Hello,

We fit field equipment for one customer, a university research orchard. They need a wheeled robot that drives along the tree rows and carries sensors to count flower clusters on one side. They want one vehicle, and never more than one a year. It is a mid-priced research tool. They repair things themselves, so ordinary replaceable parts matter more than looks.

The lanes are mown grass, sometimes wet, with slopes up to 10 degrees. The robot must turn round within 1.5 m. To fit the van and pass under the nets it may be at most 1.1 m long, 0.95 m wide and 2.1 m high. It needs 70 mm of ground clearance and may weigh 120 kg with its load on. We want 1 m/s, 10 kg of spare payload, and three hours on a charge at an average draw of 300 W.

The customer supplies these:
- a depth camera, 103 x 39 x 126 mm, with a 1/4-20 socket. It looks sideways, 10 to 15 degrees down.
- a 16-channel lidar, 103 mm across and 72 mm tall, with a 1/4-20 socket and two 4.06 mm pin holes 88.9 mm apart. Its beams spread 15 degrees to each side of the scan plane. It scans upright across the lane, and the vehicle may hide no more than 25 degrees either side of straight down.
- a satellite receiver, 145 x 145 x 85 mm, with a 1/4-20 socket. It needs open sky.
- a fanless computer, 110 x 166 x 58 mm, 40 W.

Camera and lidar belong between 1.4 and 1.6 m above the ground.

It works through showers but is never hosed down. The computer must be reachable in the field. We need a stop button on the vehicle and a stop by radio, which also acts if the link is lost. Releasing the button must not restart it. With the power off it must hold on the slope, yet one person must be able to free it without tools and push it.

Regards

---

**What the lane and the sensors ask**

I size everything at the 120 kg limit, 1,177 N.
- Turning on the spot, the wheels scrub sideways. With grip 0.98, each side needs 0.98 × 1,177 × 0.314 / 0.71 × 0.165 = 84 N m at the wheels. With grip 0.7 it needs 60 N m.
- A 10 degree slope pulls with 1,177 × sin 10° = 204 N.
- In a rut, half the weight may stand on one wheel. Doubled for shock, that is 1,177 N.

**Turning round inside 1.5 m**

1. *Steer by speed difference.* Steered front wheels at 35 degrees on the same 629 mm wheelbase put the inner rear wheel 0.90 m from the turning centre and the outer one 1.61 m, a circle over 3.2 m. Four steered wheels could turn on the spot, but only by swinging about 42 degrees each, and they add four steering axes. Skid steering needs none and pays in torque and scuffed grass.
2. *Wheels.* Bought 13 x 5.00-6 lug tyres, 330 × 125 mm, stand on a 710 mm track. The turning circle is 2 × √(479² + 418²) = 1.27 m. There is no suspension, so the tyres take the bumps.
3. *One drive a side, chained to both wheels.* On a rigid frame one wheel may lift, and its neighbour then needs the side's whole torque. Four separate motors would each need that size. Two motors, each with a chain between its side's wheels, do the same work.

**Two drives in a 540 mm frame**

4. *Gearing.* A 450 W, 3,000 rpm motor drives through a 20:1 planetary gearbox and a 14:30 chain, 42.9:1 in all. That gives 70 rpm, or 1.2 m/s, with 56 N m rated and 89 N m peak a side. The gearbox alone would give 2.6 m/s and under half the torque.
5. *Motors at opposite ends.* With brake and encoder each drive reaches 291 mm inward, but the inner plates stand only 238 mm apart. Two abreast would collide. The batteries fill the middle.
6. *Chains.* If one chained wheel takes all 89 N m, the 08B chain pulls 89 / 0.0305 = 2.9 kN, against a breaking load near 18 kN. The undriven axle slides 13 mm outward and takes up 26 mm of chain, two pitches. Two draw bolts set it square, and the plates' M6 screws then hold it by friction. Chain pull and wheel thrust together put about 3.5 kN on the outer plate, so its four screws each need nearly 6 kN of clamp at friction 0.15.
7. *Axles.* Quenched and tempered 42CrMo4, 20 mm, in two flange bearings 115 mm apart. The wheel's middle overhangs the outer bearing by 136 mm, so the rut load gives 160 N m and about 205 MPa, both at that bearing and at the near end of the sprocket's keyway. Side scrub in the same rut, at grip 0.98, adds 1,177 × 0.98 × 0.165 = 190 N m and brings the stress to about 450 MPa. Cold-drawn C45 yields near 400 MPa, so an axle of it could bend and then break. At the keyway, load and scrub give 289 N m, and chain pull and wheel thrust add up to 47 + 61 = 108 N m crosswise. Together that is √(289² + 108²) = 309 N m, or about 480 MPa over the 642 mm³ left beside the keyway. With 62 MPa of shear from the torque it makes √(480² + 3 × 62²), about 490 MPa. 42CrMo4 yields near 750 MPa at this size. Fatigue is still to be worked out, at the keyway and at the collar's shoulder, which is drawn without a fillet and needs one.

**Carrying the sensors at 1.5 m**

8. *Frame.* 30 mm slotted 6063 profile, screwed together. A welded frame would need a jig for a single vehicle, and every later bracket would need new holes.
9. *Mast.* 40 mm slotted profile on a crossbar and a forward rail, with three braces. Sideways at 2 g, the moment above the short braces is (2.7 × 0.757 + 0.8 × 1.16 + 2.1 × 0.56) kg m × 19.6 = about 81 N m. Over a section modulus of 5,000 mm³ that is 16 MPa; 6063-T6 yields from about 170. Sway, not strength, is the open question.
10. *Sensor places.* The receiver sits on top. The lidar stands ahead on a 310 mm arm, its scan plane 367 mm from the mast. Beams leaning back 15 degrees have moved only 264 mm by deck height, so they miss the mast. Dowels clock the lidar, and the camera's printed seat follows the step under its body.

**Energy, stopping and heat**

11. *Batteries.* Two 12.8 V, 50 Ah lithium iron phosphate units in series hold 1,280 Wh; three hours at 300 W take 900. Lead batteries of that size weigh about 16 kg each instead of 6 and would bring the loaded robot to between 120 and 133 kg.
12. *Braking energy.* Above 29.5 V a regulator switches in a 1 ohm, 200 W resistor. Downhill, after 5% rolling resistance, (204 − 58) × 1.21 = 177 W arrives at most.
13. *Stop.* Supply and return of the contactor coil and brakes each pass a contact of the button and a relay of the radio, which also opens when the link is lost. Any one opening cuts the drive and applies the brakes. A self-holding run relay pulls in again only from the radio's start key. Each brake gives 2 × 42.9 = 86 N m at the wheels; the slope needs 17.
14. *Computer box.* A hinged, gasketed box on the rear deck. A fan draws filtered air from the body. At a quarter of its free 87 m³/h, 50 W warms the air by about 7 K.
15. *Leads.* P-clips hold them clear of the chains. Supply and USB rise through one split gland and unplug inside the box. Sensor cables run down the mast under two straps.

**Making one a year**

No part justifies a mould or a die.
- Profiles: sawn, and drilled or tapped in jigs where needed; the slots do the work of most holes.
- Panels, deck, trays and box: laser-cut 5052, folded where needed; outside pieces powder coated.
- Bearing plates: 6 mm 6061, laser-cut, with reamed holes only where spigots locate.
- Axles, hubs, spacers and lidar adapter: turned. The axles come from bar that is already quenched and tempered, and are baked after zinc plating so that hydrogen doesn't make them brittle.
- Motor saddles, filter housings, puck base and camera cradle: printed nylon powder.
- Gaskets, battery pads and filter mats: laser-cut foam.
- Vehicle board with the stop circuit: a two-layer board, fitted and varnished.
- Bought: wheels, bearings, chains, sprockets, gearmotors, brakes, batteries, electronic modules, latches, hinges and seals.

**Order of assembly and service**

1. Load the rails with their slot nuts.
2. Build each side's drive on its three rails, from outside inward.
3. Join the sides with cross rails, posts and top rails; set the chains.
4. Fit power plate, brake resistor, batteries, leads and floor.
5. Fit side panels, axle shields, seals and wheels.
6. Build up the deck with box, mast and sensors; screw it down and plug in.
7. Fit end panels, filter mats and grilles. Test every stop with the wheels raised.

Filter mats change from outside. Setting a wheel chain means taking off an end panel, the floor and the wheel on the sliding axle, which hides the axle shield's screws. Changing batteries means lifting the deck, a job for two; charging is in place.

**Check against the brief**

- Size: met, 980 × 835 × 1,907 mm, or 985 mm long with the chains fully taken up.
- Mass: not shown yet. The plan is 90 kg, 100 with payload; a tally by groups comes nearer 103, or 113 loaded, which is too close to the 120 kg limit for an estimate. A tally piece by piece must come before release. To be weighed.
- Ground clearance: 78 mm under the floor's screw heads with the tyres round. They may flatten by 7 mm under load; to be tested.
- Turning: the circle is met, 1.27 m, or 1.29 m with the chains fully taken up. Rolling resistance adds 5 N m a side to the scrub. At 120 kg and grip 0.7 that makes 65 N m, within the 89 N m peak but past the rated 56, so turns must be short. At grip 0.98 it makes 89, the whole peak, so turning at full grip is to be tested. The 10 degree slope adds 17. These sums, though, let each tyre scrub with all its grip and pull besides. With the grip shared between the two and 589 N on each side, the pull is 0.98 × 589 × 629 / √(629² + 710²) × 0.165 = 63 N m a side. Rolling and the slope bring it to 85, close under the peak, so the full-grip turn on the slope is to be tested too. If it stalls, the motor sprocket must go from 14 teeth to 12, for 104 N m and 1.04 m/s.
- Speed: met, 1.2 m/s.
- Three hours: met on capacity.
- Payload: met. 98 N mid-deck on a 100 mm wide strip gives 44 MPa, and 5052-H32 bears about 160 before it yields.
- Slope: torque met, with 22 of the rated 56 N m a side to climb and 17 of 86 to hold. Grip on wet grass isn't shown: climbing takes (204 + 58) / 1,159 = 0.23, holding 0.18. It is to be measured; if it falls short, the tyres must change. With the centre of mass estimated at 335 mm, it tips at about 43 degrees, a little sooner with the payload on. Resistor heat on long descents is to be tested.
- Camera: met, 1.53 m high and 12 degrees down. Lidar: met, 1.46 m high; the antenna tips hide 21 degrees each side of straight down. Receiver: met, nothing stands above it.
- Showers: to be tested. The deck is sealed, but the side and end panels are plain screwed joints that only shed rain.
- Computer access: met, through the latched lid. Its cooling is to be tested.
- Stops and restart: provided in hardware; to be tested.
- Freeing by hand: met, two pull handles that lock with a quarter turn. Pushing force is to be tested.
- Cost: not costed; bought parts and shop hours are to be priced against a figure from the buyer.
- Still open: axle fatigue, mast sway and the friction grip of the sliding plates. The draw bolts are not meant to carry the chain's full pull. The axles' fatigue life, the mast's natural frequency and a tightening torque for the plates' screws must be worked out before release.

design.py (build123d, millimetres) builds the pieces and their assembly, and ends with product, the parts list, where each made piece names the folder of its shop programs. Its other words: bodies: what moves as one, the first standing still; joins: how the copies of a body hold; joints: a tree, each at 0 in the pose drawn; holds_by: the pair that keeps a setting, or hand, or load; stops: copies that meet at the end of a range; couples: gears, screws, belts and cables; rolls: how it runs on the floor; cables: drawn only; order: each copy with the way it comes from, and how far; show: about six seconds of the product at work; along: threaded on before the wire is fixed; carries: the load of its use; yearly: how many are made in a year; spec: the ratings, loads, sizes and flows of such a product; drives: what moves each axis; tools: tool points with their payload; unit: two parts of one bought reducer or screw. Part 1 of 5:

FILE: design.py
"""Orchard sensing robot: a skid-steered four-wheel carrier with a sensor mast. +x is forward, -y the right side."""
import math
from functools import cache

from build123d import *


# ---------------------------------------------------------------- frame and panels
FRAME_L, FRAME_W, FRAME_H = 800, 540, 390
RAIL, RAIL_LIP = 30, 2.2  # 30 x 30 profile, slot 8
SLOT, CORE = 8.2, 6.8  # slot opening, and the core hole for M8, of both profiles
CORE_TAP = 24  # depth of the M8 thread in a profile's end
KEY_HOLE = 6.5  # lets the 5 mm key through to a screw head in the slot
BELLY, PANEL_T = 80, 2
COVER_T = 1.5  # end panels and floor
FRAME_Z = BELLY + PANEL_T
FRAME_TOP = FRAME_Z + FRAME_H
RAIL_X, RAIL_Y = (FRAME_L - RAIL) / 2, (FRAME_W - RAIL) / 2
LOW_Z, TOP_Z = FRAME_Z + RAIL / 2, FRAME_TOP - RAIL / 2
MID_Z = 250  # middle rails
INNER_Y = 104  # inner rails under the batteries
BAY_Y = FRAME_W / 2 - RAIL  # inside face of the side rails
SKIN_Y = FRAME_W / 2 + PANEL_T
LONG_RAIL_L, CROSS_RAIL_L = FRAME_L - 2 * RAIL, FRAME_W - 2 * RAIL
M4_HOLE, M5_HOLE, M6_HOLE, M8_HOLE, M10_HOLE = 4.5, 5.5, 6.6, 9, 11
SIDE_POST_SCREWS = [(s * RAIL_X, z) for s in (-1, 1) for z in (150, 400)]
SIDE_RAIL_SCREWS = [(s * x, z) for s in (-1, 1) for x, z in ((90, LOW_Z), (90, TOP_Z), (296, TOP_Z))]
END_POST_SCREWS = [(s * RAIL_Y, 372) for s in (-1, 1)]
END_RAIL_SCREWS = [(s * y, z) for s in (-1, 1) for y, z in ((67, LOW_Z), (200, LOW_Z), (200, TOP_Z))]
FLOOR_SIDE_SCREWS = [(x, s * RAIL_Y) for s in (-1, 1) for x in (-300, 0, 300)]
FLOOR_END_SCREWS = [(s * RAIL_X, 0) for s in (-1, 1)]
DECK_L, DECK_W, DECK_T, DECK_R = 980, 645, 4, 80
DECK_Z = FRAME_TOP + DECK_T
DECK_SIDE_SCREWS = [(a * 175, s * RAIL_Y) for s in (-1, 1) for a in (-1, 1)]
DECK_END_SCREWS = [(x, s * y) for s in (-1, 1) for x, y in ((RAIL_X, 125), (-RAIL_X, 210))]
BONDED_T, STUD_SEAL_T, STUD_SEAL_SQUEEZED = 1, 1.2, 1  # seals under the deck's screws, and under its antennas and gland
VENT_X, VENT_Z, VENT, VENT_PITCH, VENT_HOLE = 323, 388, 92, 82.5, 86  # 92 mm fan
FAN_T, FAN_FLANGE = 25, 4
GRILLE_T, GRILLE_SLOT, GRILLE_STEP, GRILLE_FIELD = 2, 6, 12, 72
FILTER_T, HOUSING_FLOOR, SPIDER_W, VENT_STANDOFF_HOLE, VENT_STANDOFF_ROOM = 10, 5, 2.5, 7.1, 4  # the mat is as thick as the clinch standoffs are long
HOUSING_T = FILTER_T - PANEL_T + HOUSING_FLOOR
ISOLATOR_X, ISOLATOR_Z, ISOLATOR_D, ISOLATOR_NECK = -72, 378, 50, 40
METER_X, METER_Z, METER_W, METER_H = 65, 376, 56, 24  # the meter's cut-out
SOCKET_X, SOCKET_Z, SOCKET_D, SOCKET_COLLAR = 230, 400, 20, 22  # charging socket in the left panel
SOCKET_POLES = {"inhibit": (4, 0), "plus": (-2, 4), "minus": (-2, -4)}
OUTLET_X = -245  # air outlet in the left panel
AXLE_HOLE, AXLE_SLIDE = 28, 13  # each idle axle slides outward and takes up two pitches of its chain
SHIELD_L, SHIELD_H, SHIELD_SCREWS = 68, 72, 54  # covers the idle axle's slot, behind the wheel

# ---------------------------------------------------------------- wheels and drive
TYRE_D, TYRE_W, TRACK = 330, 125, 710  # 13 x 5.00-6
LUGS, LUG_H, LUG_W = 13, 14, 14  # lugs on each side
BEAD_D, RIM_D, RIM_W, RIM_T = 152, 188, 90, 2
HUB_PCD, RIM_PCD, RIM_BOLT_TURN, PILOT_D = 76, 116, 15, 50
VALVE_TURN = -60
KEY_TURN = {-1: 36, 1: 120}  # where the keys of the rear and front axles point
AXLE_Z, WHEEL_Y = TYRE_D / 2, TRACK / 2
PITCH, ROLLER, TOOTH_W = 12.7, 8.51, 7.2  # ISO 606 chain 08B-1
LINK_H, LINK_WAIST, LINK_INSIDE, LINK_OUTSIDE, LINK_T, PIN_D, PIN_L = 11.8, 9.4, 7.75, 11.3, 1.55, 4.45, 17
WHEEL_TEETH, BIG_TEETH, MOTOR_TEETH = 15, 30, 14
WHEEL_LINKS, MOTOR_LINKS = 114, 44
WHEEL_CHAIN_Y, MOTOR_CHAIN_Y = 197, 143
SPROCKET_SCREW_Z = 14
PLATE_T = 6  # bearing plates
OUTER_PLATE_Y, INNER_PLATE_Y = BAY_Y - PLATE_T, INNER_Y + RAIL / 2  # their inboard faces
PLATE_SCREWS_X, SLIDE_SCREWS_X, SPACER_AT = (-80, 35), (-80, 8), (-85, 52)  # from the driven and the idle axle
PLATE_FOOT, TONGUE_W, TONGUE_IN = 54, 7.9, 5  # a driven plate's tongue stands in the cross rail's slot
SPACER_D, SPACER_TAP, SPIGOT_HOLE, SPIGOT_L, SPIGOT_PLAY = 16, 16, 10, 5, 0.03
DRAW_X, DRAW_YS, DRAW_BORE, DRAW_SEAT = 31, (150, 215), 11, 6  # draw bar and bolts of an idle axle; the seat lies so far from the rail's middle
WINDOWS, WINDOW_L, WINDOW_W = [(-22, -52), (-22, 44)], 76, 24  # lighten the plates
SLIDE_WINDOW, SLIDE_WINDOW_W, TOP_WINDOW = (-68, -10), 36, (-30, 58)
SPACER_L = OUTER_PLATE_Y - INNER_PLATE_Y - PLATE_T
BEARING_BOLTS, BEARING_FLANGE, BEARING_MID, BEARING_SEAT, BEARING_RIM = 90, 12, 15, 47, 28.2  # UCFL204
BEARING_EAR, IDLE_TURN = 12, 60  # clearance holes for M10; the housings that slide stand aslant, clear of the post
RING_FROM, RING_TO, GRUB_Z, BEARING_HOLE = 2.3, 33.3, 29, 36
BORE, AXLE_PLAY, COLLAR_D = 20, 0.02, 25  # axle 20 h7
AXLE_D = BORE - AXLE_PLAY
HUB_BOSS_D, HUB_BOSS_L, HUB_FLANGE_D, HUB_FLANGE_T, HUB_PILOT_L = 34, 25, 96, 6, 15
HUB_Y = WHEEL_Y - RIM_T - HUB_FLANGE_T - HUB_BOSS_L
HUB_L, HUB_PILOT_D = HUB_BOSS_L + HUB_FLANGE_T + HUB_PILOT_L, PILOT_D - 0.2
AXLE_Y = 84  # the axle's inner end
AXLE_L = HUB_Y + HUB_L - 1 - AXLE_Y
COLLAR_FROM, COLLAR_TO = OUTER_PLATE_Y - RING_FROM - AXLE_Y, HUB_Y - AXLE_Y
KEY_W, KEY_L, KEY_DEPTH, KEYWAY_TOP = 6, 25, 3.5, 12.8  # DIN 6885 A 6 x 6
KEY_YS = (154.5, 186.5, 345)  # under the big sprocket, the wheel sprocket and the hub
V_RING_STRETCH, V_RING_PRESS = 0.4, 0.9  # on the collar and against the panel
AXLE_TAP, AXLE_WASHER_D, AXLE_WASHER_T = 20, 46, 3
MOTOR_D, GEARBOX_L, MOTOR_L, GEAR_RATIO = 80, 85, 150, 20
MOTOR_PCD, MOTOR_PILOT, MOTOR_SHAFT_L, ROTOR_SHAFT = 100, 40, 49, 10
FLANGE_W, FLANGE_D, FLANGE_T = 90, 116, 10  # the gearbox's square flange
MOTOR_BOLTS = [(-MOTOR_PCD / 2, 0), (0, MOTOR_PCD / 2), (MOTOR_PCD / 2, 0)]  # outside the chain; the jack screw bears under the fourth ear
MOTOR_DOWN, MOTOR_UP = 2, 8  # the motor slides to fit and tighten its chain
JACK_L, JACK_W, JACK_H, JACK_SCREWS, JACK_OUT, JACK_RISE, JACK_BOLT = 48, 16, 12, 34, 7, 64, 35
STAY_Y, STAY_W, STAY_H, STAY_L, U_BOLT_D, U_BOLT_LEG, U_BOLT_THREAD = 70, 36, 15, 386, 6, 68, 30  # holds the motor's tail
SADDLE_L, SADDLE_W, SADDLE_H = 102, 20, 28
BRAKE_D, BRAKE_L, BRAKE_PCD, ENCODER_FLANGE, ENCODER_L = 76, 32, 66, 2, 24
RELEASE_Z, RELEASE_TRAVEL, RELEASE_SWING, RELEASE_STUD, RELEASE_SLEEVE = 385, 15, 10, 12, 30  # pull handles of the brakes in the left panel
YOKE_R, YOKE_T, YOKE_W, YOKE_PIN = 40.5, 3, 10, 5  # the brake's release lever
ENCODER_HUB, ENCODER_SCREW_Z = 16, 7
GUARD_L, GUARD_W, GUARD_H, GUARD_LIP, GUARD_Z, GUARD_SCREWS_X = 410, 64, 146, 20, 84, (-180, -60, 60, 180)
GUARD_WINDOW, GUARD_WINDOW_AT = (170, 90), (97, 78)  # to oil the chain
M6_WASHER_T, M10_WASHER_T, SPACER_WASHER_T = 1.6, 2, 3
SHEET_T, BEND_R, CORNER_R = 2, 2, 5  # folded and flat aluminium pieces inside

# ---------------------------------------------------------------- supply and electrics
BATTERY_L, BATTERY_W, BATTERY_H, BATTERY_POSTS = 197, 165, 170, (70, 55)
PAD_L, PAD_W, PAD_T, PAD_SQUEEZED, LINER_L, LINER_W = 140, 32, 5, 3.5, 120, 14  # foam takes up the batteries' tolerance
TRAY_W, TRAY_LIP, TRAY_WINDOW, TAB_L, TAB_RELIEF = 236, 20, (140, 120), 130, 3
TRAY_L, TAB_Y = 2 * (BATTERY_L + PAD_SQUEEZED + SHEET_T), BATTERY_W / 2 + PAD_SQUEEZED + SHEET_T  # over the lips, and the outer face of a side tab
TRAY_Z = FRAME_Z + RAIL
BATTERY_Z = TRAY_Z + SHEET_T
CLAMP_L, CLAMP_W, CLAMP_H = 236, 40, 16
CLAMP_Z, ROD_L, ROD_IN = BATTERY_Z + BATTERY_H + PAD_SQUEEZED, 195, 7
POWER_L, POWER_FROM, POWER_TO, POWER_SCREW_X = 424, 238, 469, 180
CLINCH_HOLE, STANDOFF_HOLE, STANDOFF_L, MODULE_FOOT = 5.4, 4.2, 10, 3
BOARD_L, BOARD_W, BOARD_T, BOARD_AT = 160, 116, 1.6, (-112, 370)
BOARD_HOLES = [(x, y) for x in (-75, 0, 75) for y in (-53, 53)]
UPPER_ROW, LOWER_ROW = 48, -49
BOARD_PLUGS = {**{name: (x, UPPER_ROW) for name, x in {"supply": -43, "feed": -61, "stop": -27, "coil": -13, "left brake": 15, "right brake": 34, "fan": 51, "meter": 63}.items()},
               **{name: (x, LOWER_ROW) for name, x in {"right encoder": -58, "charger": -40, "left encoder": -20, "driver": 14, "radio": 63, "radio stop": 46, "regulator": 30}.items()}}
CONTROLLER_AT, USB_OUT, USB_UP = (-24, -20), 24, 7  # the controller module, and the mouth of its USB socket, which looks rearward
FUSE_BLOCK_HOLES = [(0, -25), (0, 25)]
POWER_MODULES = {  # place on the plate (x, z), and fixing holes
    "Motor driver": ((135, 385), [(x, y) for x in (-56, 56) for y in (-35, 35)]),
    "Contactor": ((20, 419), [(-31, 0), (31, 0)]),
    "Radio receiver": ((18, 282), [(-39, 0), (39, 0)]),
    "Main fuse": ((-110, 288), [(-45, 0), (45, 0)]),
    "Board fuse": ((-4, 363), FUSE_BLOCK_HOLES),
    "Drive fuse": ((44, 363), FUSE_BLOCK_HOLES),
    "Minus bar": ((150, 283), [(-48, 0), (48, 0)]),
    "Diode module": ((172, 321), [(-15, 0), (15, 0)]),
    "Precharge resistor": ((20, 316), [(-9, -10), (9, 10)]),
    "Shunt regulator": ((106, 318), [(-32, 0), (32, 0)])}
DIODE_TERMINALS = {"anode": (0, 7.5, 13), "cathode": (0, -7.5, 13)}
FUSE_TERMINALS = {"in": (0, 12, 24), "rear": (-8, -14, 24), "front": (8, -14, 24)}
MINUS_STUDS = {name: (17 * k - 34, 0, 24) for k, name in enumerate(("board", "regulator", "socket", "driver", "battery"))}
RADIO_PORTS = {"signal": (-24, 8, 24), "stop": (-24, -8, 24), "left": (24, 8, 24), "right": (24, -8, 24)}
REGULATOR_TERMINALS = {"plus": (-18, 10, 24), "minus": (-4, -10, 24), "resistor": (14, 10, 24), "ready": (-18, -10, 24)}
DUMP_X, DUMP_L, DUMP_W, DUMP_H, DUMP_BODY = 178, 228, 60, 15, 186  # the brake resistor bridges the right side's middle and top rails
RESISTOR_TAG = (19, 0, 9)
DRIVER_TERMINALS = {name: (16 * k - 40, -33, 22) for k, name in enumerate(("right a", "right b", "plus", "minus", "left a", "left b"))}
LOOM_Z, LOOM_OFF, LOOM_LAY, CLIP_BASE, CLIP_BORE = 452, 8.5, 7.2, 19, 12  # five leads run along the power plate and the front rail
CLIPS_X, CLIPS_Y, DECK_CLIPS_Y = (35, 140), (130, 30), (120, 45)
CLAMP_BORES = {"Lead clamp": 5, "Feed clamp": 6, "Branch clamp": 9.5, "Loom clamp": 11, "Power clamp": 13}  # nylon P-clips
P_CLIP_T, P_CLIP_W, P_CLIP_REACH = 1.2, 10, 8
PILLAR_L, SHORT_PILLAR_L, PILLAR_FLATS, PILLAR_TAP = 40, 15, 7, 10  # hexagon standoffs M4 carry the P-clips
PLUG_CLAMP_X, LOOM_CLAMP_Z, BAR_PILLAR_Y = -203, 272, 88
PLATE_CLAMPS = {  # ways on the power plate: the kind of P-clip, their screws (x, z), their turn and their pillars' length
    "usb": ("Lead clamp", [(PLUG_CLAMP_X, 360.5)], -90, SHORT_PILLAR_L),
    "feed": ("Feed clamp", [(PLUG_CLAMP_X, 429)], -90, PILLAR_L),
    "socket": ("Branch clamp", [(204, 378)], -35, PILLAR_L),
    "low loom": ("Loom clamp", [(70, LOOM_CLAMP_Z), (-42, LOOM_CLAMP_Z)], -90, PILLAR_L),
    "right motor": ("Branch clamp", [(-168, LOOM_CLAMP_Z)], -90, PILLAR_L)}

# ---------------------------------------------------------------- enclosure
BOX_X, BOX_L, BOX_W, BOX_H, BOX_T = -293, 300, 400, 183, 2
BOX_BEND = 2 * BOX_T  # outside radius
GUTTER, BOX_RELIEF, CORNER_GAP = 18, 2, 0.2
GUTTER_FLAT = GUTTER - BOX_BEND - BOX_RELIEF  # runs on into the corners
LID_TOP, LID_SKIRT = 205, 18
GASKET_T, GASKET_SQUEEZED, GASKET_FROM, GASKET_TO = 8, 5.4, 10, 24  # soft EPDM sponge, 20 kPa at this squeeze
BOX_LIP_TOP = LID_TOP - BOX_T - GASKET_SQUEEZED
BOX_GAP, BOX_SEAL_T, BOX_SEAL_FROM, BOX_SEAL_TO = 2, 3, 5, 17  # closed-cell EPDM sponge under the floor, squeezed down to four washers
BOX_Z = DECK_Z + BOX_GAP
BOX_FRONT, LID_Z = BOX_X + BOX_L / 2, BOX_Z + LID_TOP
BOX_SCREWS = [(x, s * 157) for x in (-60, 108) for s in (-1, 1)]
BOX_FEED, FEED_ROOM, HEAD_ROOM = (50, -58), 40, 10  # a gland and the fan's screws sit in the deck and stand through the floor
FEED_LEADS = {"feed": (3, 3, 6), "usb": (-4.5, 3, 5), "fan": (-2, -5, 3)}  # holes of the gland's insert: x, y, diameter
AIR_IN, AIR_OUT = (45, -125), (-12, 122)  # filtered air from the body passes through the box and back, inside the floor's gasket
EARTH_AT = (11, 42)
GLANDS, GLAND_Z = [(-104, 12), (-60, 20), (52, 20), (95, 20), (130, 12)], 85  # y and thread; a plug passes the bare hole, and a split gland closes round its lead
M12_HOLE, M20_HOLE, M25_HOLE = 12.5, 20.5, 25.5
HINGE_Y, HINGE_Z, HINGE_OUT, HINGE_W, HINGE_T, HINGE_SCREWS, LID_OPEN = 150, 185, 8, 50, 3, 32, 80
HINGE_LID_Z, HINGE_BOX_Z = 194, 171
LATCH_X, LATCH_Y, LATCH_D = -106, 148, 18
LATCH_CAM, CAM_W, CAM_T, CAM_RAMP, CAM_LEAD, CAM_WASHER_T = 39, 20, 4, 3, 7, 1
SEAL_BORE, SEAL_CORD, GROOVE_W, GROOVE_H = 19, 2, 2.7, 1.5  # O-ring under each latch's head
LATCH_DEPTH = LID_TOP - BOX_H + BOX_T  # from the lid's top to the underside of the gutter
PUCK_BASE_D, PUCK_BASE_H, PUCK_D, PUCK_H, PUCK_TURN, BOOT_D, BOOT_Z = 86, 15, 54, 30, -20, 10, 7.5
PUCK_SCREWS, PUCK_TAP, PUCK_WELL, PUCK_WELL_H, PUCK_SEAL_T = 36, 8, 20, 11, 1.8  # the lead leaves the puck in a well and stays above the lid
PUCK_AT = (-10, -40)  # from the lid's middle
MOUNT_L, MOUNT_W, MOUNT_SPACER = 250, 344, 8  # mounting plate
MOUNT_Z = BOX_Z + BOX_T + MOUNT_SPACER + SHEET_T
BOX_MODULES = {  # place on the mounting plate, and fixing holes
    "Computer": ((-62, -60), [(x, y) for x in (-35, 35) for y in (-77, 77)]),
    "Network switch": ((-85, 88), [(0, -52), (0, 52)]),
    "Inertial unit": ((98, -108), [(0, -27), (0, 27)]),
    "Terminal strip": ((40, 5), [(0, -37), (0, 37)]),
    "Converter 19 V": ((98, 5), [(0, -32), (0, 32)]),
    "Converter 12 V": ((98, 105), [(0, -32), (0, 32)]),
    "Converter 5 V": ((40, 105), [(0, -32), (0, 32)])}

# ---------------------------------------------------------------- mast and sensors
BAR, BAR_LIP = 40, 4.5  # 40 x 40 profile, slot 8
MAST_X, MAST_L, FOOT_L, SPINE_L, ARM_L, ARM_Z = -60, 1300, 580, 520, 310, 1460
LONG_BRACE_L, SHORT_BRACE_L = 610, 305  # over the tips, mitred at 45 degrees
BRACE_SEAT, BRACE_BORE = 6, 11  # metal under the screw's head, and the counterbore
MAST_Z, MAST_FRONT = DECK_Z + BAR, MAST_X + BAR / 2
MAST_TOP, ARM_END = MAST_Z + MAST_L, MAST_FRONT + ARM_L
FOOT_SCREWS_Y, SPINE_SCREWS_X = (-205, -90, 90, 205), (20, 190, 340)  # from below
BACKING_L, BACKING_W = 460, 60
BACKING_SEAL_BORE = 11  # an O-ring round each screw, between backing plate and deck
STOP_CLAMPS = [(-16, y) for y in (145, 48, -48, -145)]  # M4 in the backing plate, for the P-clips of the stop lead
BRACKET_LONG, BRACKET_SHORT, BRACKET_T, BRACKET_HOLES = 100, 50, 6, (40, 76)  # angle 100 x 50 x 6
TRIPOD, TRIPOD_PITCH, TRIPOD_HOLE, TRIPOD_HEAD = 6.35, 1.27, 6.8, 13  # 1/4-20 UNC
GUSSET_T, GUSSET_HOLE = 6, 24
ADAPTER_D, ADAPTER_T = 116, 13
DOWEL_D, DOWEL_L, DOWEL_HOLE, DOWEL_OUT = 3.97, 15.9, 3.95, 4  # dowel pins 5/32 x 5/8 in, pressed into the adapter
DOWEL_SPAN, LIDAR_PIN_HOLE, LIDAR_SOCKET = 88.9, 4.06, 7.1  # the VLP-16's base, for 5/32 in pins
CLOCK_SPAN, CLOCK_OUT, CLOCK_HOLE = 26, 5, 4.1  # two more dowels clock the adapter on its bracket
LIDAR_D, LIDAR_BASE, LIDAR_WINDOW, LIDAR_CAP = 103, 19, 38, 15
LIDAR_X = ARM_END + BRACKET_T + ADAPTER_T
CAMERA_X, CAMERA_Y, CAMERA_RISE, CAMERA_TILT = 56, -8, 52, 12
CAMERA_W, CAMERA_H, CAMERA_L, CAMERA_TAIL, CAMERA_STEP = 103, 39, 126, 28, (24, 44)
NOSE_W, NOSE_L, NOSE_T = 60, 14, 4  # the cradle's seat follows the step under the camera, which cannot swivel on it
CRADLE_L, CRADLE_T, CRADLE_POST = 76, 6, 32
CRADLE_SCREWS, CRADLE_DROP, CRADLE_SEAT = 56, 32, 9.5  # its flange lies on the arm's left face
INTERFACE_X, INTERFACE_SIZE, INTERFACE_SCREWS = 66, (78, 70, 40), 94
RECEIVER_W, RECEIVER_FOOT, RECEIVER_WAIST, RECEIVER_H = 145, 84, 66, 85
RED_STRAP_Z, BLACK_STRAP_Z, BAND_W, BAND_T = 1356, 806, 20, 1.5
RED_STRAP_CABLES = [(0, -23.5, 6.5), (23.5, -12, 6.5), (23, -5, 4), (8, 23.5, 6.5)]  # x and y from the mast's axis, diameter
BLACK_STRAP_CABLES = [(0, -23.5, 6.5), (-8, 23.5, 6.5), (0, 23.5, 6.5), (8, 23, 4)]
ANTENNA_X, ANTENNA_Y, ANTENNA_D, ANTENNA_H, ANTENNA_STUD = 353, 213, 15, 400, 12
STOP_X, STOP_Y, STOP_W, STOP_BASE, STOP_H, STOP_TALL, STOP_TRAVEL = 323, -78, 72, 27, 55, 96, 5
STOP_SCREWS = [(-24, -20), (24, 20)]
STOP_SEAL_T, STOP_SEAL_SQUEEZED = 2, 1.4  # closed-cell EPDM sponge under the stop station
DECK_GLAND = (29, -226)

UP = (Align.CENTER, Align.CENTER, Align.MIN)
DOWN = (Align.CENTER, Align.CENTER, Align.MAX)
CUT = Mode.SUBTRACT


def pitch_radius(teeth):
    return PITCH / 2 / math.sin(math.pi / teeth)


def chain_layout(first, second, links):
    """Centre distance, lean of the runs in degrees, and length of a run in pitches."""
    centres = links * PITCH / 2
    for _ in range(30):
        lean = math.asin((pitch_radius(first) - pitch_radius(second)) / centres)
        run = (links - first * (0.5 + lean / math.pi) - second * (0.5 - lean / math.pi)) / 2
        centres = run * PITCH / math.cos(lean)
    return centres, math.degrees(lean), run


WHEELBASE = chain_layout(WHEEL_TEETH, WHEEL_TEETH, WHEEL_LINKS)[0]
MOTOR_RISE, MOTOR_LEAN, MOTOR_RUN = chain_layout(BIG_TEETH, MOTOR_TEETH, MOTOR_LINKS)
AXLE_X, MOTOR_Z = WHEELBASE / 2, AXLE_Z + MOTOR_RISE
WHEEL_PHASE = (90 - KEY_TURN[-1]) * WHEEL_TEETH / 360 % 1  # the chains' rollers lie in the sprockets' gaps
MOTOR_PHASE = (180 - MOTOR_LEAN - KEY_TURN[-1]) * BIG_TEETH / 360 % 1
MOTOR_TURN = 180 - MOTOR_LEAN - (MOTOR_PHASE - MOTOR_RUN) % 1 * 360 / MOTOR_TEETH
STAY_OUT = FRAME_L / 2 - RAIL - SHEET_T - AXLE_X  # from the motor's axis to the stay's web
STAY_Z, U_BOLT_SPAN = (LOW_Z + TOP_Z) / 2, MOTOR_D + U_BOLT_D


def ring_of(diameter, count, start=0, at=(0, 0)):
    return [(at[0] + diameter / 2 * math.cos(a), at[1] + diameter / 2 * math.sin(a)) for a in (math.radians(start + 360 * k / count) for k in range(count))]


def square_of(side, x=0, y=0):
    return [(x + a * side / 2, y + b * side / 2) for a in (-1, 1) for b in (-1, 1)]


def holes(points, diameter):
    """Cuts round holes in the open sketch."""
    with Locations(*points):
        Circle(diameter / 2, mode=CUT)


def motor_slots(points, width):
    """Cuts slots for the motor's travel in the open sketch."""
    with Locations(*[(x, y + (MOTOR_UP - MOTOR_DOWN) / 2) for x, y in points]):
        SlotCenterToCenter(MOTOR_UP + MOTOR_DOWN, width, rotation=90, mode=CUT)


def folded(points, thickness, radius):
    """Section of folded sheet along a middle line."""
    with BuildSketch() as section:
        with BuildLine():
            FilletPolyline(*points, radius=radius + thickness / 2)
        trace(line_width=thickness)
    return section.sketch


def turned(*points):
    """Half section (radius, height) in the XZ plane."""
    with BuildSketch(Plane.XZ) as section:
        Polygon(*points, align=None)
    return section.sketch


def hexagon(across, z=0):
    with BuildSketch(Plane.XY.offset(z)) as section:
        RegularPolygon(across / 2, 6, major_radius=False)
    return section.sketch


# ================================================================ profiles
@cache
def profile(size):
    """Section of the slotted profile, 30 or 40 square."""
    lip, width, wall, depth, floor = {RAIL: (RAIL_LIP, 16.5, 4.7, 9, 7.9), BAR: (BAR_LIP, 20.5, 8, 12.2, 12.1)}[size]
    face = size / 2
    side = [(face, SLOT / 2), (face - lip, SLOT / 2), (face - lip, width / 2), (face - wall, width / 2), (face - depth, floor / 2)]
    with BuildSketch() as section:
        RectangleRounded(size, size, size / 10)
        with PolarLocations(0, 4):
            Polygon(*side, *[(x, -y) for x, y in reversed(side)], align=None, mode=CUT)
        Circle(CORE / 2, mode=CUT)
        with Locations(*square_of(size - 9.8 if size == BAR else size - 7)):
            if size == BAR:
                RectangleRounded(6.4, 6.4, 2.2, mode=CUT)
            else:
                Circle(2, mode=CUT)
    return section.sketch


def make_post():
    with BuildPart() as post:
        extrude(profile(RAIL), amount=FRAME_H)
        with Locations(*[Location((0, 0, z - FRAME_Z), (0, 90, 0)) for z in (LOW_Z, MID_Z, TOP_Z)], *[Location((0, 0, z - FRAME_Z), (90, 0, 0)) for z in (LOW_Z, TOP_Z)]):
            Cylinder(KEY_HOLE / 2, RAIL, mode=CUT)
    return post.part


def make_long_rail():
    with BuildPart() as rail:
        extrude(profile(RAIL), amount=LONG_RAIL_L / 2, both=True)
        with Locations((0, 0, -LONG_RAIL_L / 2), (0, 0, LONG_RAIL_L / 2)):
            Cylinder(4, 2 * CORE_TAP, mode=CUT)  # M8
    return rail.part


def make_cross_rail():
    with BuildPart() as rail:
        extrude(profile(RAIL), amount=CROSS_RAIL_L / 2, both=True)
        with Locations((0, 0, -CROSS_RAIL_L / 2), (0, 0, CROSS_RAIL_L / 2)):
            Cylinder(4, 2 * CORE_TAP, mode=CUT)  # M8
        with Locations(*[Location((0, 0, s * INNER_Y), (0, 90, 0)) for s in (-1, 1)]):
            Cylinder(KEY_HOLE / 2, RAIL, mode=CUT)
        with Locations(*[Location((DRAW_SEAT, 0, -y), (0, 90, 0)) for y in DRAW_YS]):  # for the draw bolts
            Cylinder(M6_HOLE / 2, 2 * RAIL, mode=CUT)
            Cylinder(DRAW_BORE / 2, RAIL, align=UP, mode=CUT)
    return rail.part


def make_mast():
    with BuildPart() as mast:
        extrude(profile(BAR), amount=MAST_L)
        Cylinder(4, CORE_TAP, align=UP, mode=CUT)  # M8
    return mast.part


def make_foot_rail():
    with BuildPart() as rail:
        extrude(profile(BAR), amount=FOOT_L / 2, both=True)
        Cylinder(SLOT / 2, BAR, rotation=(0, 90, 0), mode=CUT)  # for the mast's bolt
    return rail.part


def make_spine_rail():
    with BuildPart() as rail:
        extrude(profile(BAR), amount=SPINE_L)
    return rail.part


def make_arm():
    with BuildPart() as arm:
        extrude(profile(BAR), amount=ARM_L)
    return arm.part


def brace_ends(length):
    """The middles of a brace's two mitres, with z into the brace."""
    return [Location((0, 0, s * (length - BAR) / 2), (0, 90 + s * 45, 0)) for s in (-1, 1)]


def brace(length):
    with BuildPart() as part:
        extrude(profile(BAR), amount=length / 2 + 1, both=True)
        with Locations(*brace_ends(length)):
            Box(3 * BAR, 2 * BAR, 2 * BAR, align=DOWN, mode=CUT)
            Cylinder(M6_HOLE / 2, BAR, align=UP, mode=CUT)
            with Locations((0, 0, BRACE_SEAT)):
                Cylinder(BRACE_BORE / 2, BAR, align=UP, mode=CUT)
    return part.part


def make_long_brace():
    return brace(LONG_BRACE_L)


def make_short_brace():
    return brace(SHORT_BRACE_L)


# ================================================================ panels, drawn in the robot's own x, y or z
def shield_screws(end):
    return ring_of(SHIELD_SCREWS, 2, 90, (end * (AXLE_X + AXLE_SLIDE / 2), AXLE_Z))


def side_panel(vent_x, idle_end):
    with BuildSketch() as panel:
        with Locations((0, (BELLY + FRAME_TOP) / 2)):
            RectangleRounded(FRAME_L + 2 * COVER_T, FRAME_TOP - BELLY, 1)
        holes(SIDE_POST_SCREWS + SIDE_RAIL_SCREWS, M5_HOLE)
        holes([(-idle_end * AXLE_X, AXLE_Z)], AXLE_HOLE)
        with Locations((idle_end * (AXLE_X + AXLE_SLIDE / 2), AXLE_Z)):
            SlotCenterToCenter(AXLE_SLIDE, AXLE_HOLE, mode=CUT)
        holes(shield_screws(idle_end), CLINCH_HOLE)
        holes([(vent_x, VENT_Z)], VENT_HOLE)
        holes(square_of(VENT_PITCH, vent_x, VENT_Z), VENT_STANDOFF_HOLE)
    return panel.sketch


def make_right_panel():
    with BuildPart() as panel:
        with BuildSketch():
            add(side_panel(VENT_X, 1))
            holes([(ISOLATOR_X, ISOLATOR_Z)], ISOLATOR_NECK + 0.4)
            with Locations((METER_X, METER_Z)):
                Rectangle(METER_W + 0.4, METER_H + 0.4, mode=CUT)
        extrude(amount=PANEL_T)
    return panel.part


def make_left_panel():  # air outlet, brake handles and charging socket
    with BuildPart() as panel:
        with BuildSketch():
            add(side_panel(OUTLET_X, -1))
            holes([(-AXLE_X, RELEASE_Z), (AXLE_X, RELEASE_Z)], M12_HOLE)
            holes([(SOCKET_X, SOCKET_Z)], SOCKET_D + 0.4)
        extrude(amount=PANEL_T)
    return panel.part


def make_axle_shield():  # the V-ring runs on it; it follows the axle in its slots
    with BuildPart() as shield:
        with BuildSketch():
            RectangleRounded(SHIELD_L, SHIELD_H, CORNER_R)
            holes([(0, 0)], AXLE_HOLE)
            with Locations(*ring_of(SHIELD_SCREWS, 2, 90)):
                SlotCenterToCenter(AXLE_SLIDE, M4_HOLE, mode=CUT)
        extrude(amount=PANEL_T)
    return shield.part


def make_end_panel():
    with BuildPart() as panel:
        with BuildSketch():
            with Locations((0, (BELLY + FRAME_TOP) / 2)):
                RectangleRounded(FRAME_W - 1, FRAME_TOP - BELLY, 1)
            holes(END_POST_SCREWS + END_RAIL_SCREWS, M5_HOLE)
        extrude(amount=COVER_T)
    return panel.part


def make_floor():
    with BuildPart() as floor:
        with BuildSketch():
            RectangleRounded(FRAME_L - 1, FRAME_W - 1, 3)
            holes(FLOOR_SIDE_SCREWS + FLOOR_END_SCREWS, M5_HOLE)
            holes([(-AXLE_X, 0), (AXLE_X, 0)], 6)  # drains
        extrude(amount=COVER_T)
    return floor.part


def box_openings(feed=FEED_ROOM, fan_screws=HEAD_ROOM):
    """What passes through both the enclosure's floor and the deck, from the enclosure's middle."""
    with BuildSketch() as cuts:
        for points, diameter in ((BOX_SCREWS, M6_HOLE), ([BOX_FEED], feed), ([AIR_IN, AIR_OUT], VENT_HOLE), (square_of(VENT_PITCH, *AIR_IN), fan_screws)):
            with Locations(*points):
                Circle(diameter / 2)
    return cuts.sketch


def make_deck():
    with BuildPart() as deck:
        with BuildSketch():
            RectangleRounded(DECK_L, DECK_W, DECK_R)
            holes(DECK_SIDE_SCREWS + DECK_END_SCREWS, M6_HOLE)
            holes([(MAST_X, y) for y in FOOT_SCREWS_Y] + [(x, 0) for x in SPINE_SCREWS_X], M6_HOLE)
            holes([(MAST_X, 0)], M8_HOLE)
            holes([(ANTENNA_X, -ANTENNA_Y), (ANTENNA_X, ANTENNA_Y), DECK_GLAND], M12_HOLE)
            holes([(STOP_X + x, STOP_Y + y) for x, y in STOP_SCREWS], M4_HOLE)
            add(Pos(BOX_X, 0) * box_openings(M25_HOLE, M4_HOLE), mode=CUT)
        extrude(amount=DECK_T)
    return deck.part


def air_slots(x=0, y=0):
    """Cuts a field of diagonal slots in the open sketch."""
    for k in range(-3, 4):
        away = k * GRILLE_STEP / math.sqrt(2)
        with Locations((x + away, y + away)):
            SlotOverall(GRILLE_FIELD * math.sqrt(2) - 2 * GRILLE_STEP * max(abs(k), 0.3), GRILLE_SLOT, rotation=-45, mode=CUT)


def make_grille():
    with BuildPart() as grille:
        with BuildSketch():
            RectangleRounded(VENT, VENT, 4)
            holes(square_of(VENT_PITCH), M4_HOLE)
            air_slots()
        extrude(amount=GRILLE_T)
    return grille.part


def make_filter_mat():  # open-cell foam; it lies loose behind the grille and comes out through the panel's opening
    with BuildPart() as mat:
        Cylinder(VENT_HOLE / 2, FILTER_T, align=UP)
    return mat.part


def make_filter_housing():  # its rim lies on the panel at z = 0; a spider backs the mat
    depth = HOUSING_T - HOUSING_FLOOR
    with BuildPart() as housing:
        with BuildSketch():
            RectangleRounded(VENT, VENT, 4)
            holes([(0, 0)], VENT_HOLE)
            holes(square_of(VENT_PITCH), M4_HOLE)
        extrude(amount=HOUSING_T)
        with BuildSketch(Plane.XY.offset(depth)):
            with PolarLocations(0, 3, angular_range=180):
                Rectangle(VENT_HOLE + SPIDER_W, SPIDER_W)
        extrude(amount=HOUSING_FLOOR)
        with BuildSketch():  # the corners sit on the standoffs
            with Locations(*square_of(VENT)):
                notch = VENT - VENT_PITCH + 2 * VENT_STANDOFF_ROOM
                RectangleRounded(notch, notch, VENT_STANDOFF_ROOM)
        extrude(amount=depth, mode=CUT)
    return housing.part


# ================================================================ axle boxes
DRAW_AT = (DRAW_X, LOW_Z - AXLE_Z)
DRIVEN_FITS, IDLE_FITS = [SPACER_AT], [SPACER_AT, DRAW_AT]  # spigot holes, reamed H8


def bearing_plate(foot, top, turn, fits, screws_x, rails):
    """Origin on the axle, x toward the nearer end of the robot; the foot clears the cross rail."""
    with BuildSketch() as plate:
        Polygon((-100, -81), (foot, -81), (foot, -45), (62, -30), *top, align=None)
        fillet(plate.vertices(), 6)
        holes([(0, 0)], BEARING_HOLE)
        holes(ring_of(BEARING_BOLTS, 2, turn), M10_HOLE)
        holes(fits, SPIGOT_HOLE)
        holes([(x, z - AXLE_Z) for x in screws_x for z in rails], M6_HOLE)
    return plate.sketch


def driven_plate(top, rails):
    """Its tongue stands in the cross rail's upper slot, places the axle and takes the chain's pull."""
    rail_top, tongue = FRAME_Z + RAIL - AXLE_Z, RAIL_X - AXLE_X
    with BuildSketch() as plate:
        add(bearing_plate(PLATE_FOOT, top, 0, DRIVEN_FITS, PLATE_SCREWS_X, rails))
        with Locations((tongue + TONGUE_W / 2, rail_top + 1)):
            RectangleRounded(RAIL, RAIL, 3, align=(Align.MAX, Align.MIN))
        with Locations((tongue, rail_top - TONGUE_IN)):
            RectangleRounded(TONGUE_W, RAIL / 2, 1.5, align=(Align.CENTER, Align.MIN))
        with Locations(*WINDOWS):
            SlotOverall(WINDOW_L, WINDOW_W, mode=CUT)
    return plate.sketch


def idle_plate(top, rails):
    """It slides along its rails with its slot nuts."""
    with BuildSketch() as plate:
        add(bearing_plate(PLATE_FOOT - AXLE_SLIDE, top, IDLE_TURN, IDLE_FITS, SLIDE_SCREWS_X, rails))
        with Locations(SLIDE_WINDOW):
            SlotOverall(WINDOW_L, SLIDE_WINDOW_W, rotation=90, mode=CUT)
    return plate.sketch


OUTER_TOP = [(62, 30), (48, 98), (-100, 98)]


def make_outer_plate():
    with BuildPart() as plate:
        extrude(driven_plate(OUTER_TOP, (LOW_Z, MID_Z)), amount=PLATE_T / 2, both=True)
    return plate.part


def make_slide_plate():
    with BuildPart() as plate:
        with BuildSketch():
            add(idle_plate(OUTER_TOP, (LOW_Z, MID_Z)))
            with Locations(TOP_WINDOW):
                SlotOverall(WINDOW_L, WINDOW_W, mode=CUT)
        extrude(amount=PLATE_T / 2, both=True)
    return plate.part


def make_inner_plate():
    with BuildPart() as plate:
        extrude(idle_plate([(62, 30), (30, 68), (-100, 68)], (LOW_Z,)), amount=PLATE_T / 2, both=True)
    return plate.part


def make_motor_plate():
    with BuildPart() as plate:
        with BuildSketch():
            add(driven_plate([(62, 152), (12, 204), (-12, 204), (-62, 152), (-100, 68)], (LOW_Z,)))
            motor_slots([(0, MOTOR_RISE)], MOTOR_PILOT + 0.4)
            motor_slots([(x, MOTOR_RISE + y) for x, y in MOTOR_BOLTS], M6_HOLE)
            holes(ring_of(JACK_SCREWS, 2, 0, (0, JACK_RISE)), M6_HOLE)
        extrude(amount=PLATE_T / 2, both=True)
    return plate.part


def spigot_bar():
    """Its spigots locate an axle's two plates on each other."""
    with BuildPart() as bar:
        Cylinder(SPACER_D / 2, SPACER_L, align=UP)
        with Locations((0, 0, SPACER_L / 2)):
            Cylinder((SPIGOT_HOLE - SPIGOT_PLAY) / 2, SPACER_L + 2 * SPIGOT_L)
        rims = bar.edges().filter_by(GeomType.CIRCLE)
        chamfer(rims.group_by(Axis.Z)[0] + rims.group_by(Axis.Z)[-1] + rims.group_by(SortBy.RADIUS)[-1], 0.5)
    return bar.part


def make_plate_spacer():
    with BuildPart() as spacer:
        add(spigot_bar())
        with Locations((0, 0, -SPIGOT_L), (0, 0, SPACER_L + SPIGOT_L)):
            Cylinder(3, 2 * SPACER_TAP, mode=CUT)  # M6
            Cylinder(2.5, 2 * (SPACER_TAP + 4), mode=CUT)
    return spacer.part


DRAW_HOLES = [y - INNER_PLATE_Y - PLATE_T for y in DRAW_YS]


def make_draw_bar():  # two bolts from the cross rail draw the idle axle out and set it square
    with BuildPart() as bar:
        add(spigot_bar())
        with Locations(*[Location((0, 0, z), (0, 90, 0)) for z in DRAW_HOLES]):
            Cylinder(3, SPACER_D, mode=CUT)  # M6
    return bar.part


def make_jack_block():  # lies on the motor plate at z = 0; its screw lifts the gearbox
    with BuildPart() as block:
        Box(JACK_L, JACK_H, JACK_W, align=UP)
        with Locations(*ring_of(JACK_SCREWS, 2)):
            Cylinder(3, JACK_W, align=UP, mode=CUT)  # M6
        with Locations(Location((0, 0, JACK_OUT), (90, 0, 0))):
            Cylinder(3, JACK_H, mode=CUT)  # M6
    return block.part


def stay_web(width):
    """The stay laid flat to a width, with y upward."""
    with BuildSketch() as web:
        RectangleRounded(width, STAY_L, CORNER_R)
        holes([(0, LOW_Z - STAY_Z), (0, TOP_Z - STAY_Z)], M5_HOLE)
        motor_slots(ring_of(U_BOLT_SPAN, 2, 90, (0, MOTOR_Z - STAY_Z)), M6_HOLE)
    return web.sketch


def make_motor_stay():  # spans the cross rails; a U-bolt clamps the motor's tail and its saddle to it
    with BuildPart() as stay:
        add(channel(STAY_W, STAY_H, STAY_L))
        for opening in stay_web(STAY_W).face().inner_wires():
            extrude(Face(opening), amount=SHEET_T, both=True, mode=CUT)
    return stay.part


def make_motor_saddle():  # about the motor's axis, with its back at x = STAY_OUT
    with BuildPart() as saddle:
        with BuildSketch():
            with Locations((STAY_OUT - SADDLE_H / 2, 0)):
                RectangleRounded(SADDLE_H, SADDLE_L, 2)
            Circle(MOTOR_D / 2, mode=CUT)
        extrude(amount=SADDLE_W / 2, both=True)
        with Locations(*[Location((STAY_OUT, y, 0), (0, 90, 0)) for _, y in ring_of(U_BOLT_SPAN, 2, 90)]):
            Cylinder(M6_HOLE / 2, SADDLE_H, align=DOWN, mode=CUT)
    return saddle.part


def make_axle():
    with BuildPart() as axle:
        Cylinder(AXLE_D / 2, AXLE_L, align=UP)
        with Locations((0, 0, COLLAR_FROM)):
            Cylinder(COLLAR_D / 2, COLLAR_TO - COLLAR_FROM, align=UP)
        rims = axle.edges().filter_by(GeomType.CIRCLE)
        chamfer(rims.group_by(Axis.Z)[0] + rims.group_by(Axis.Z)[-1], 1)
        chamfer(axle.edges().filter_by(GeomType.CIRCLE).group_by(SortBy.RADIUS)[-1], 0.5)
        with BuildSketch(Plane.YZ.offset(BORE / 2 - KEY_DEPTH)):
            with Locations(*[(0, y - AXLE_Y) for y in KEY_YS]):
                SlotOverall(KEY_L, KEY_W, rotation=90)
        extrude(amount=KEY_W, mode=CUT)
        with Locations((0, 0, AXLE_L)):
            Cylinder(4, AXLE_TAP, align=DOWN, mode=CUT)  # M8
            Cylinder(CORE / 2, AXLE_TAP + 4, align=DOWN, mode=CUT)
    return axle.part


def make_hub():
    with BuildPart() as hub:
        Cylinder(HUB_BOSS_D / 2, HUB_BOSS_L, align=UP)
        with Locations((0, 0, HUB_BOSS_L)):
            Cylinder(HUB_FLANGE_D / 2, HUB_FLANGE_T, align=UP)
            Cylinder(HUB_PILOT_D / 2, HUB_FLANGE_T + HUB_PILOT_L, align=UP)
        Cylinder(BORE / 2, HUB_L, align=UP, mode=CUT)
        rims = hub.edges().filter_by(GeomType.CIRCLE)
        chamfer(rims.group_by(Axis.Z)[0] + rims.group_by(Axis.Z)[-1] + rims.group_by(SortBy.RADIUS)[-1], 0.5)
        Box(KEYWAY_TOP, KEY_W, HUB_L, align=(Align.MIN, Align.CENTER, Align.MIN), mode=CUT)
        with Locations(*ring_of(HUB_PCD, 4)):
            Cylinder(M8_HOLE / 2, HUB_L, align=UP, mode=CUT)
    return hub.part


def make_axle_washer():
    with BuildPart() as washer:
        with BuildSketch():
            Circle(AXLE_WASHER_D / 2)
            holes([(0, 0)], M8_HOLE)
        extrude(amount=AXLE_WASHER_T)
    return washer.part


def make_chain_guard():
    """x along the chain, y outward; its back lies on y = 0."""
    half, top = SHEET_T / 2, GUARD_H - SHEET_T / 2
    with BuildPart() as guard:
        with BuildSketch(Plane.YZ):
            add(folded([(-half, 0), (-half, top), (half - GUARD_W, top), (half - GUARD_W, GUARD_H - GUARD_LIP)], SHEET_T, BEND_R))
        extrude(amount=GUARD_L / 2, both=True)
        across = guard.edges().filter_by(Axis.Y).group_by(Axis.Z)
        fillet(across[0] + across[1], CORNER_R)
        with BuildSketch(Plane.XZ):
            add(guard_holes())
        extrude(amount=SHEET_T, mode=CUT)
    return guard.part

def guard_holes():
    with BuildSketch() as cuts:
        with Locations(*[(x, LOW_Z - GUARD_Z) for x in GUARD_SCREWS_X]):
            Circle(M5_HOLE / 2)
        with Locations(*[(s * GUARD_WINDOW_AT[0], GUARD_WINDOW_AT[1]) for s in (-1, 1)]):
            RectangleRounded(*GUARD_WINDOW, 15)
    return cuts.sketch


# ================================================================ battery and power bay
TRAY_HOLES = [(a * BATTERY_L / 2, s * INNER_Y) for a in (-1, 1) for s in (-1, 1)]
BAR_PILLARS = [(0, BAR_PILLAR_Y), (0, -BAR_PILLAR_Y)]


def tray_cuts():
    with BuildSketch() as cuts:
        with Locations(*TRAY_HOLES):
            Circle(M6_HOLE / 2)
        with Locations((-BATTERY_L / 2, 0), (BATTERY_L / 2, 0)):
            RectangleRounded(*TRAY_WINDOW, 15)
        with PolarLocations(TAB_Y - SHEET_T - BEND_R - TAB_RELIEF, 2, 90):  # notches for the side tabs
            Rectangle(TRAY_W / 2, TAB_L + 2 * TAB_RELIEF, align=(Align.MIN, Align.CENTER))
    return cuts.sketch


def channel(width, height, length):
    """Folded sheet with two upright flanges, along y."""
    half, side = SHEET_T / 2, (width - SHEET_T) / 2
    with BuildPart() as part:
        with BuildSketch(Plane.XZ):
            add(folded([(-side, height), (-side, half), (side, half), (side, height)], SHEET_T, BEND_R))
        extrude(amount=length / 2, both=True)
        fillet(part.edges().filter_by(Axis.X).group_by(Axis.Z)[-1], CORNER_R)
    return part.part


def make_battery_tray():
    with BuildPart() as tabs:
        add(channel(2 * TAB_Y, TRAY_LIP, TAB_L), rotation=(0, 0, 90))
        Box(TAB_L, BATTERY_W - 2 * TAB_RELIEF, SHEET_T, align=UP, mode=CUT)
    with BuildPart() as tray:
        add(channel(TRAY_L, TRAY_LIP, TRAY_W))
        extrude(tray_cuts(), amount=SHEET_T, mode=CUT)
        add(tabs.part)
    return tray.part


def make_clamp_bar():
    with BuildPart() as bar:
        add(channel(CLAMP_W, CLAMP_H, CLAMP_L))
        with Locations((0, -INNER_Y), (0, INNER_Y)):
            Cylinder(M6_HOLE / 2, SHEET_T, align=UP, mode=CUT)
        with Locations(*BAR_PILLARS):
            Cylinder(M4_HOLE / 2, SHEET_T, align=UP, mode=CUT)
    return bar.part


def foam_strip(width, length):
    with BuildPart() as strip:
        with BuildSketch():
            RectangleRounded(width, length, 3)
        extrude(amount=PAD_T)
    return strip.part


def make_battery_pad():
    return foam_strip(PAD_W, PAD_L)


def make_tray_liner():
    return foam_strip(LINER_W, LINER_L)


def module_holes(modules):
    return [(x + u, y + v) for (x, y), fixings in modules.values() for u, v in fixings]


POWER_SCREWS = [(s * POWER_SCREW_X, z) for s in (-1, 1) for z in (MID_Z, TOP_Z)]
STANDOFFS = [(BOARD_AT[0] + x, BOARD_AT[1] + y) for x, y in BOARD_HOLES]


def make_power_plate():
    with BuildPart() as plate:
        with BuildSketch():
            with Locations((0, (POWER_FROM + POWER_TO) / 2)):
                RectangleRounded(POWER_L, POWER_TO - POWER_FROM, 6)
            holes(POWER_SCREWS, M5_HOLE)
            holes(module_holes(POWER_MODULES), CLINCH_HOLE)
            holes(STANDOFFS, STANDOFF_HOLE)
            holes([at for _, screws, _, _ in PLATE_CLAMPS.values() for at in screws], M4_HOLE)
        extrude(amount=SHEET_T)
    return plate.part


def make_vehicle_board():
    with BuildPart() as board:
        with BuildSketch():
            Rectangle(BOARD_L, BOARD_W)
            holes(BOARD_HOLES, 3.2)
        extrude(amount=BOARD_T)
    return board.part


# ================================================================ enclosure
HINGE_HOLES_Y = [s * HINGE_Y + a * HINGE_SCREWS / 2 for s in (-1, 1) for a in (-1, 1)]
PUCK_HOLES = ring_of(PUCK_SCREWS, 2, 90 + PUCK_TURN, PUCK_AT)
FRONT_HOLES = [(y, GLAND_Z, {12: M12_HOLE, 20: M20_HOLE}[size]) for y, size in GLANDS] + [(y, HINGE_BOX_Z, CLINCH_HOLE) for y in HINGE_HOLES_Y]
END_GUTTER_L = BOX_L - 2 * (GUTTER_FLAT + CORNER_GAP)
END_LIP_L, END_LIP_FROM = BOX_L - 2 * (GUTTER - BOX_T), BOX_H + BOX_T + 1  # above its bend an end's lip stops flush with the front and back lips
BOX_SIDES = [(turn, (BOX_L, BOX_W)[turn % 180 // 90] / 2, (BOX_W, BOX_L)[turn % 180 // 90] / 2) for turn in (0, 90, 180, 270)]  # turn, distance out, half length


def wall_line(out):
    """Middle line of a wall's top, with its gutter and lip; the wall's outer face lies at x = out."""
    wall, lip, shoulder = out - BOX_T / 2, out - GUTTER + BOX_T / 2, BOX_H - BOX_T / 2
    return [(wall, shoulder), (lip, shoulder), (lip, BOX_LIP_TOP)]


def make_enclosure_body():  # floor, front and back in one piece
    half = [((BOX_L - BOX_T) / 2, BOX_T / 2), *wall_line(BOX_L / 2)]
    with BuildPart() as body:
        with BuildSketch(Plane.XZ):
            add(folded([(-x, z) for x, z in reversed(half)] + half, BOX_T, BOX_T))
        extrude(amount=BOX_W / 2 - BOX_T, both=True)
        with Locations((0, -BOX_W / 2, BOX_H), (0, BOX_W / 2, BOX_H)):  # room for the ends' gutters
            Box(BOX_L - 2 * GUTTER_FLAT, 2 * (GUTTER + CORNER_GAP), 2 * BAR, mode=CUT)
        extrude(box_openings(), amount=BOX_T, mode=CUT)
        with BuildSketch(Plane.YZ.offset(BOX_L / 2)):
            for y, z, diameter in FRONT_HOLES:
                with Locations((y, z)):
                    Circle(diameter / 2)
        extrude(amount=-BOX_T, mode=CUT)
    return body.part


def end_wall():
    """The flat of an end wall, with the reliefs beside its gutter."""
    with BuildSketch() as wall:
        RectangleRounded(BOX_L, BOX_H, BOX_BEND, align=(Align.CENTER, Align.MIN))
        with Locations((0, BOX_H)):
            Rectangle(END_GUTTER_L + 2 * BOX_RELIEF, 2 * (BOX_BEND + BOX_RELIEF), mode=CUT)
        holes([EARTH_AT], M4_HOLE)
    return wall.sketch


def make_enclosure_end():  # its outer face lies on y = 0 and looks along -y
    with BuildPart() as end:
        with BuildSketch(Plane.XZ):
            add(end_wall())
        extrude(amount=-BOX_T)
        with BuildSketch(Plane.YZ):
            add(folded([(BOX_T / 2, BOX_H - GUTTER), *[(-x, z) for x, z in wall_line(0)]], BOX_T, BOX_T))
        extrude(amount=END_GUTTER_L / 2, both=True)
        with Locations(*[(s * (END_LIP_L + BAR) / 2, GUTTER, END_LIP_FROM) for s in (-1, 1)]):
            Box(BAR, GUTTER, BAR, align=UP, mode=CUT)
    return end.part


def lid_skirt(out, half):
    with BuildPart() as skirt:
        with BuildSketch(Plane.XZ):
            add(folded([(out - 2 * BOX_BEND, -BOX_T / 2), (out - BOX_T / 2, -BOX_T / 2), (out - BOX_T / 2, -LID_SKIRT)], BOX_T, BOX_T))
        extrude(amount=half - BOX_BEND, both=True)
        with Locations((out - BOX_T / 2, 0, -LID_SKIRT)):
            Box(BOX_T, 2 * (half - BOX_T - CORNER_GAP), LID_SKIRT - BOX_BEND - BOX_RELIEF, align=UP)
    return skirt.part


def make_lid():  # its top lies on z = 0; the open corners lie outside the gasket and drain into the gutter
    with BuildPart() as lid:
        Box(BOX_L - 2 * BOX_BEND, BOX_W - 2 * BOX_BEND, BOX_T, align=DOWN)
        for turn, out, half in BOX_SIDES:
            add(lid_skirt(out, half), rotation=(0, 0, turn))
        with Locations((LATCH_X, -LATCH_Y), (LATCH_X, LATCH_Y)):
            Cylinder(LATCH_D / 2 + 0.2, BOX_T, align=DOWN, mode=CUT)
        with Locations(*PUCK_HOLES):
            Cylinder(M4_HOLE / 2, BOX_T, align=DOWN, mode=CUT)
        with BuildSketch(Plane.YZ.offset(BOX_L / 2)):
            with Locations(*[(y, HINGE_LID_Z - LID_TOP) for y in HINGE_HOLES_Y]):
                Circle(CLINCH_HOLE / 2)
        extrude(amount=-BOX_T, mode=CUT)
    return lid.part


def box_ring(outer, inner, thickness):
    """A gasket that follows the enclosure's walls, between two distances from them."""
    with BuildPart() as gasket:
        with BuildSketch():
            RectangleRounded(BOX_L - 2 * outer, BOX_W - 2 * outer, 4)
            RectangleRounded(BOX_L - 2 * inner, BOX_W - 2 * inner, 4, mode=CUT)
        extrude(amount=thickness)
    return gasket.part


def make_lid_gasket():
    return box_ring(GASKET_FROM, GASKET_TO, GASKET_T)


def make_floor_gasket():  # rings every opening under the enclosure
    return box_ring(BOX_SEAL_FROM, BOX_SEAL_TO, BOX_SEAL_T)


def make_stop_gasket():
    with BuildPart() as gasket:
        with BuildSketch():
            RectangleRounded(STOP_W - 4, STOP_W - 4, 4)
            holes(STOP_SCREWS, M4_HOLE)
        extrude(amount=STOP_SEAL_T)
    return gasket.part


def make_mounting_plate():
    with BuildPart() as plate:
        with BuildSketch():
            RectangleRounded(MOUNT_L, MOUNT_W, 6)
            holes(BOX_SCREWS, M6_HOLE)
            holes(module_holes(BOX_MODULES), CLINCH_HOLE)
            holes([BOX_FEED], FEED_ROOM)
            air_slots(*AIR_IN)
            air_slots(*AIR_OUT)
        extrude(amount=SHEET_T)
    return plate.part


def make_puck_base():
    with BuildPart() as base:
        Cylinder(PUCK_BASE_D / 2, PUCK_BASE_H, align=UP)
        fillet(base.edges().sort_by(Axis.Z)[-1], 2)
        Cylinder(PUCK_WELL / 2, PUCK_BASE_H, align=UP, mode=CUT)
        with Locations(Location((0, 0, BOOT_Z), (0, 90, 0))):
            Cylinder(BOOT_D / 2, PUCK_BASE_D, align=UP, mode=CUT)  # way of the lead, which passes its SMA plug
        with Locations(*ring_of(PUCK_SCREWS, 2, 90)):
            Cylinder(M4_HOLE / 2, PUCK_BASE_H, align=UP, mode=CUT)
    return base.part


# ================================================================ sensor mounts
BACKING_SEALS, BACKING_SEAT = [(0, y) for y in sorted((*FOOT_SCREWS_Y, 0))], BACKING_SEAL_BORE + 2 * SEAL_CORD


def backing_blank():
    with BuildPart() as plate:
        with BuildSketch():
            RectangleRounded(BACKING_W, BACKING_L, 10)
            holes([(0, y) for y in FOOT_SCREWS_Y], M6_HOLE)
            holes([(0, 0)], M8_HOLE)
        extrude(amount=PLATE_T)
    return plate.part


def make_backing_plate():
    with BuildPart() as plate:
        add(backing_blank())
        with Locations(*[(x, y, PLATE_T) for x, y in BACKING_SEALS]):
            Cylinder(BACKING_SEAT / 2, GROOVE_H, align=DOWN, mode=CUT)
        with Locations(*STOP_CLAMPS):
            Cylinder(2, PLATE_T, align=UP, mode=CUT)  # M4
    return plate.part


def make_sensor_bracket():
    """The outer corner runs along z; the short leg lies along x, over the profile's end, the long leg along y."""
    with BuildPart() as bracket:
        with BuildSketch():
            Rectangle(BRACKET_SHORT, BRACKET_T, align=Align.MIN)
            Rectangle(BRACKET_T, BRACKET_LONG, align=Align.MIN)
        extrude(amount=BAR / 2, both=True)
        with Locations(*[Location((0, y, 0), (0, 90, 0)) for y in BRACKET_HOLES]):
            Cylinder(M6_HOLE / 2, BRACKET_T, align=UP, mode=CUT)
        with Locations(Location((BRACKET_T + BAR / 2, BRACKET_T, 0), (-90, 0, 0))):
            CounterSinkHole(TRIPOD_HOLE / 2, TRIPOD_HEAD / 2, BRACKET_T, 90)
            with Locations(*ring_of(CLOCK_SPAN, 2, 90)):
                Cylinder(CLOCK_HOLE / 2, BRACKET_T, align=DOWN, mode=CUT)
    return bracket.part


def make_lidar_adapter():
    with BuildPart() as adapter:
        Cylinder(ADAPTER_D / 2, ADAPTER_T, align=UP)
        chamfer(adapter.edges().filter_by(GeomType.CIRCLE), 1)
        Cylinder(TRIPOD_HOLE / 2, ADAPTER_T, align=UP, mode=CUT)
        with Locations(*ring_of(DOWEL_SPAN, 2, 90), *ring_of(CLOCK_SPAN, 2)):
            Cylinder(DOWEL_HOLE / 2, ADAPTER_T, align=UP, mode=CUT)
    return adapter.part


CAMERA_SEAT = Location((0, CAMERA_Y, CAMERA_RISE), (CAMERA_TILT, 0, 0))  # on the cradle
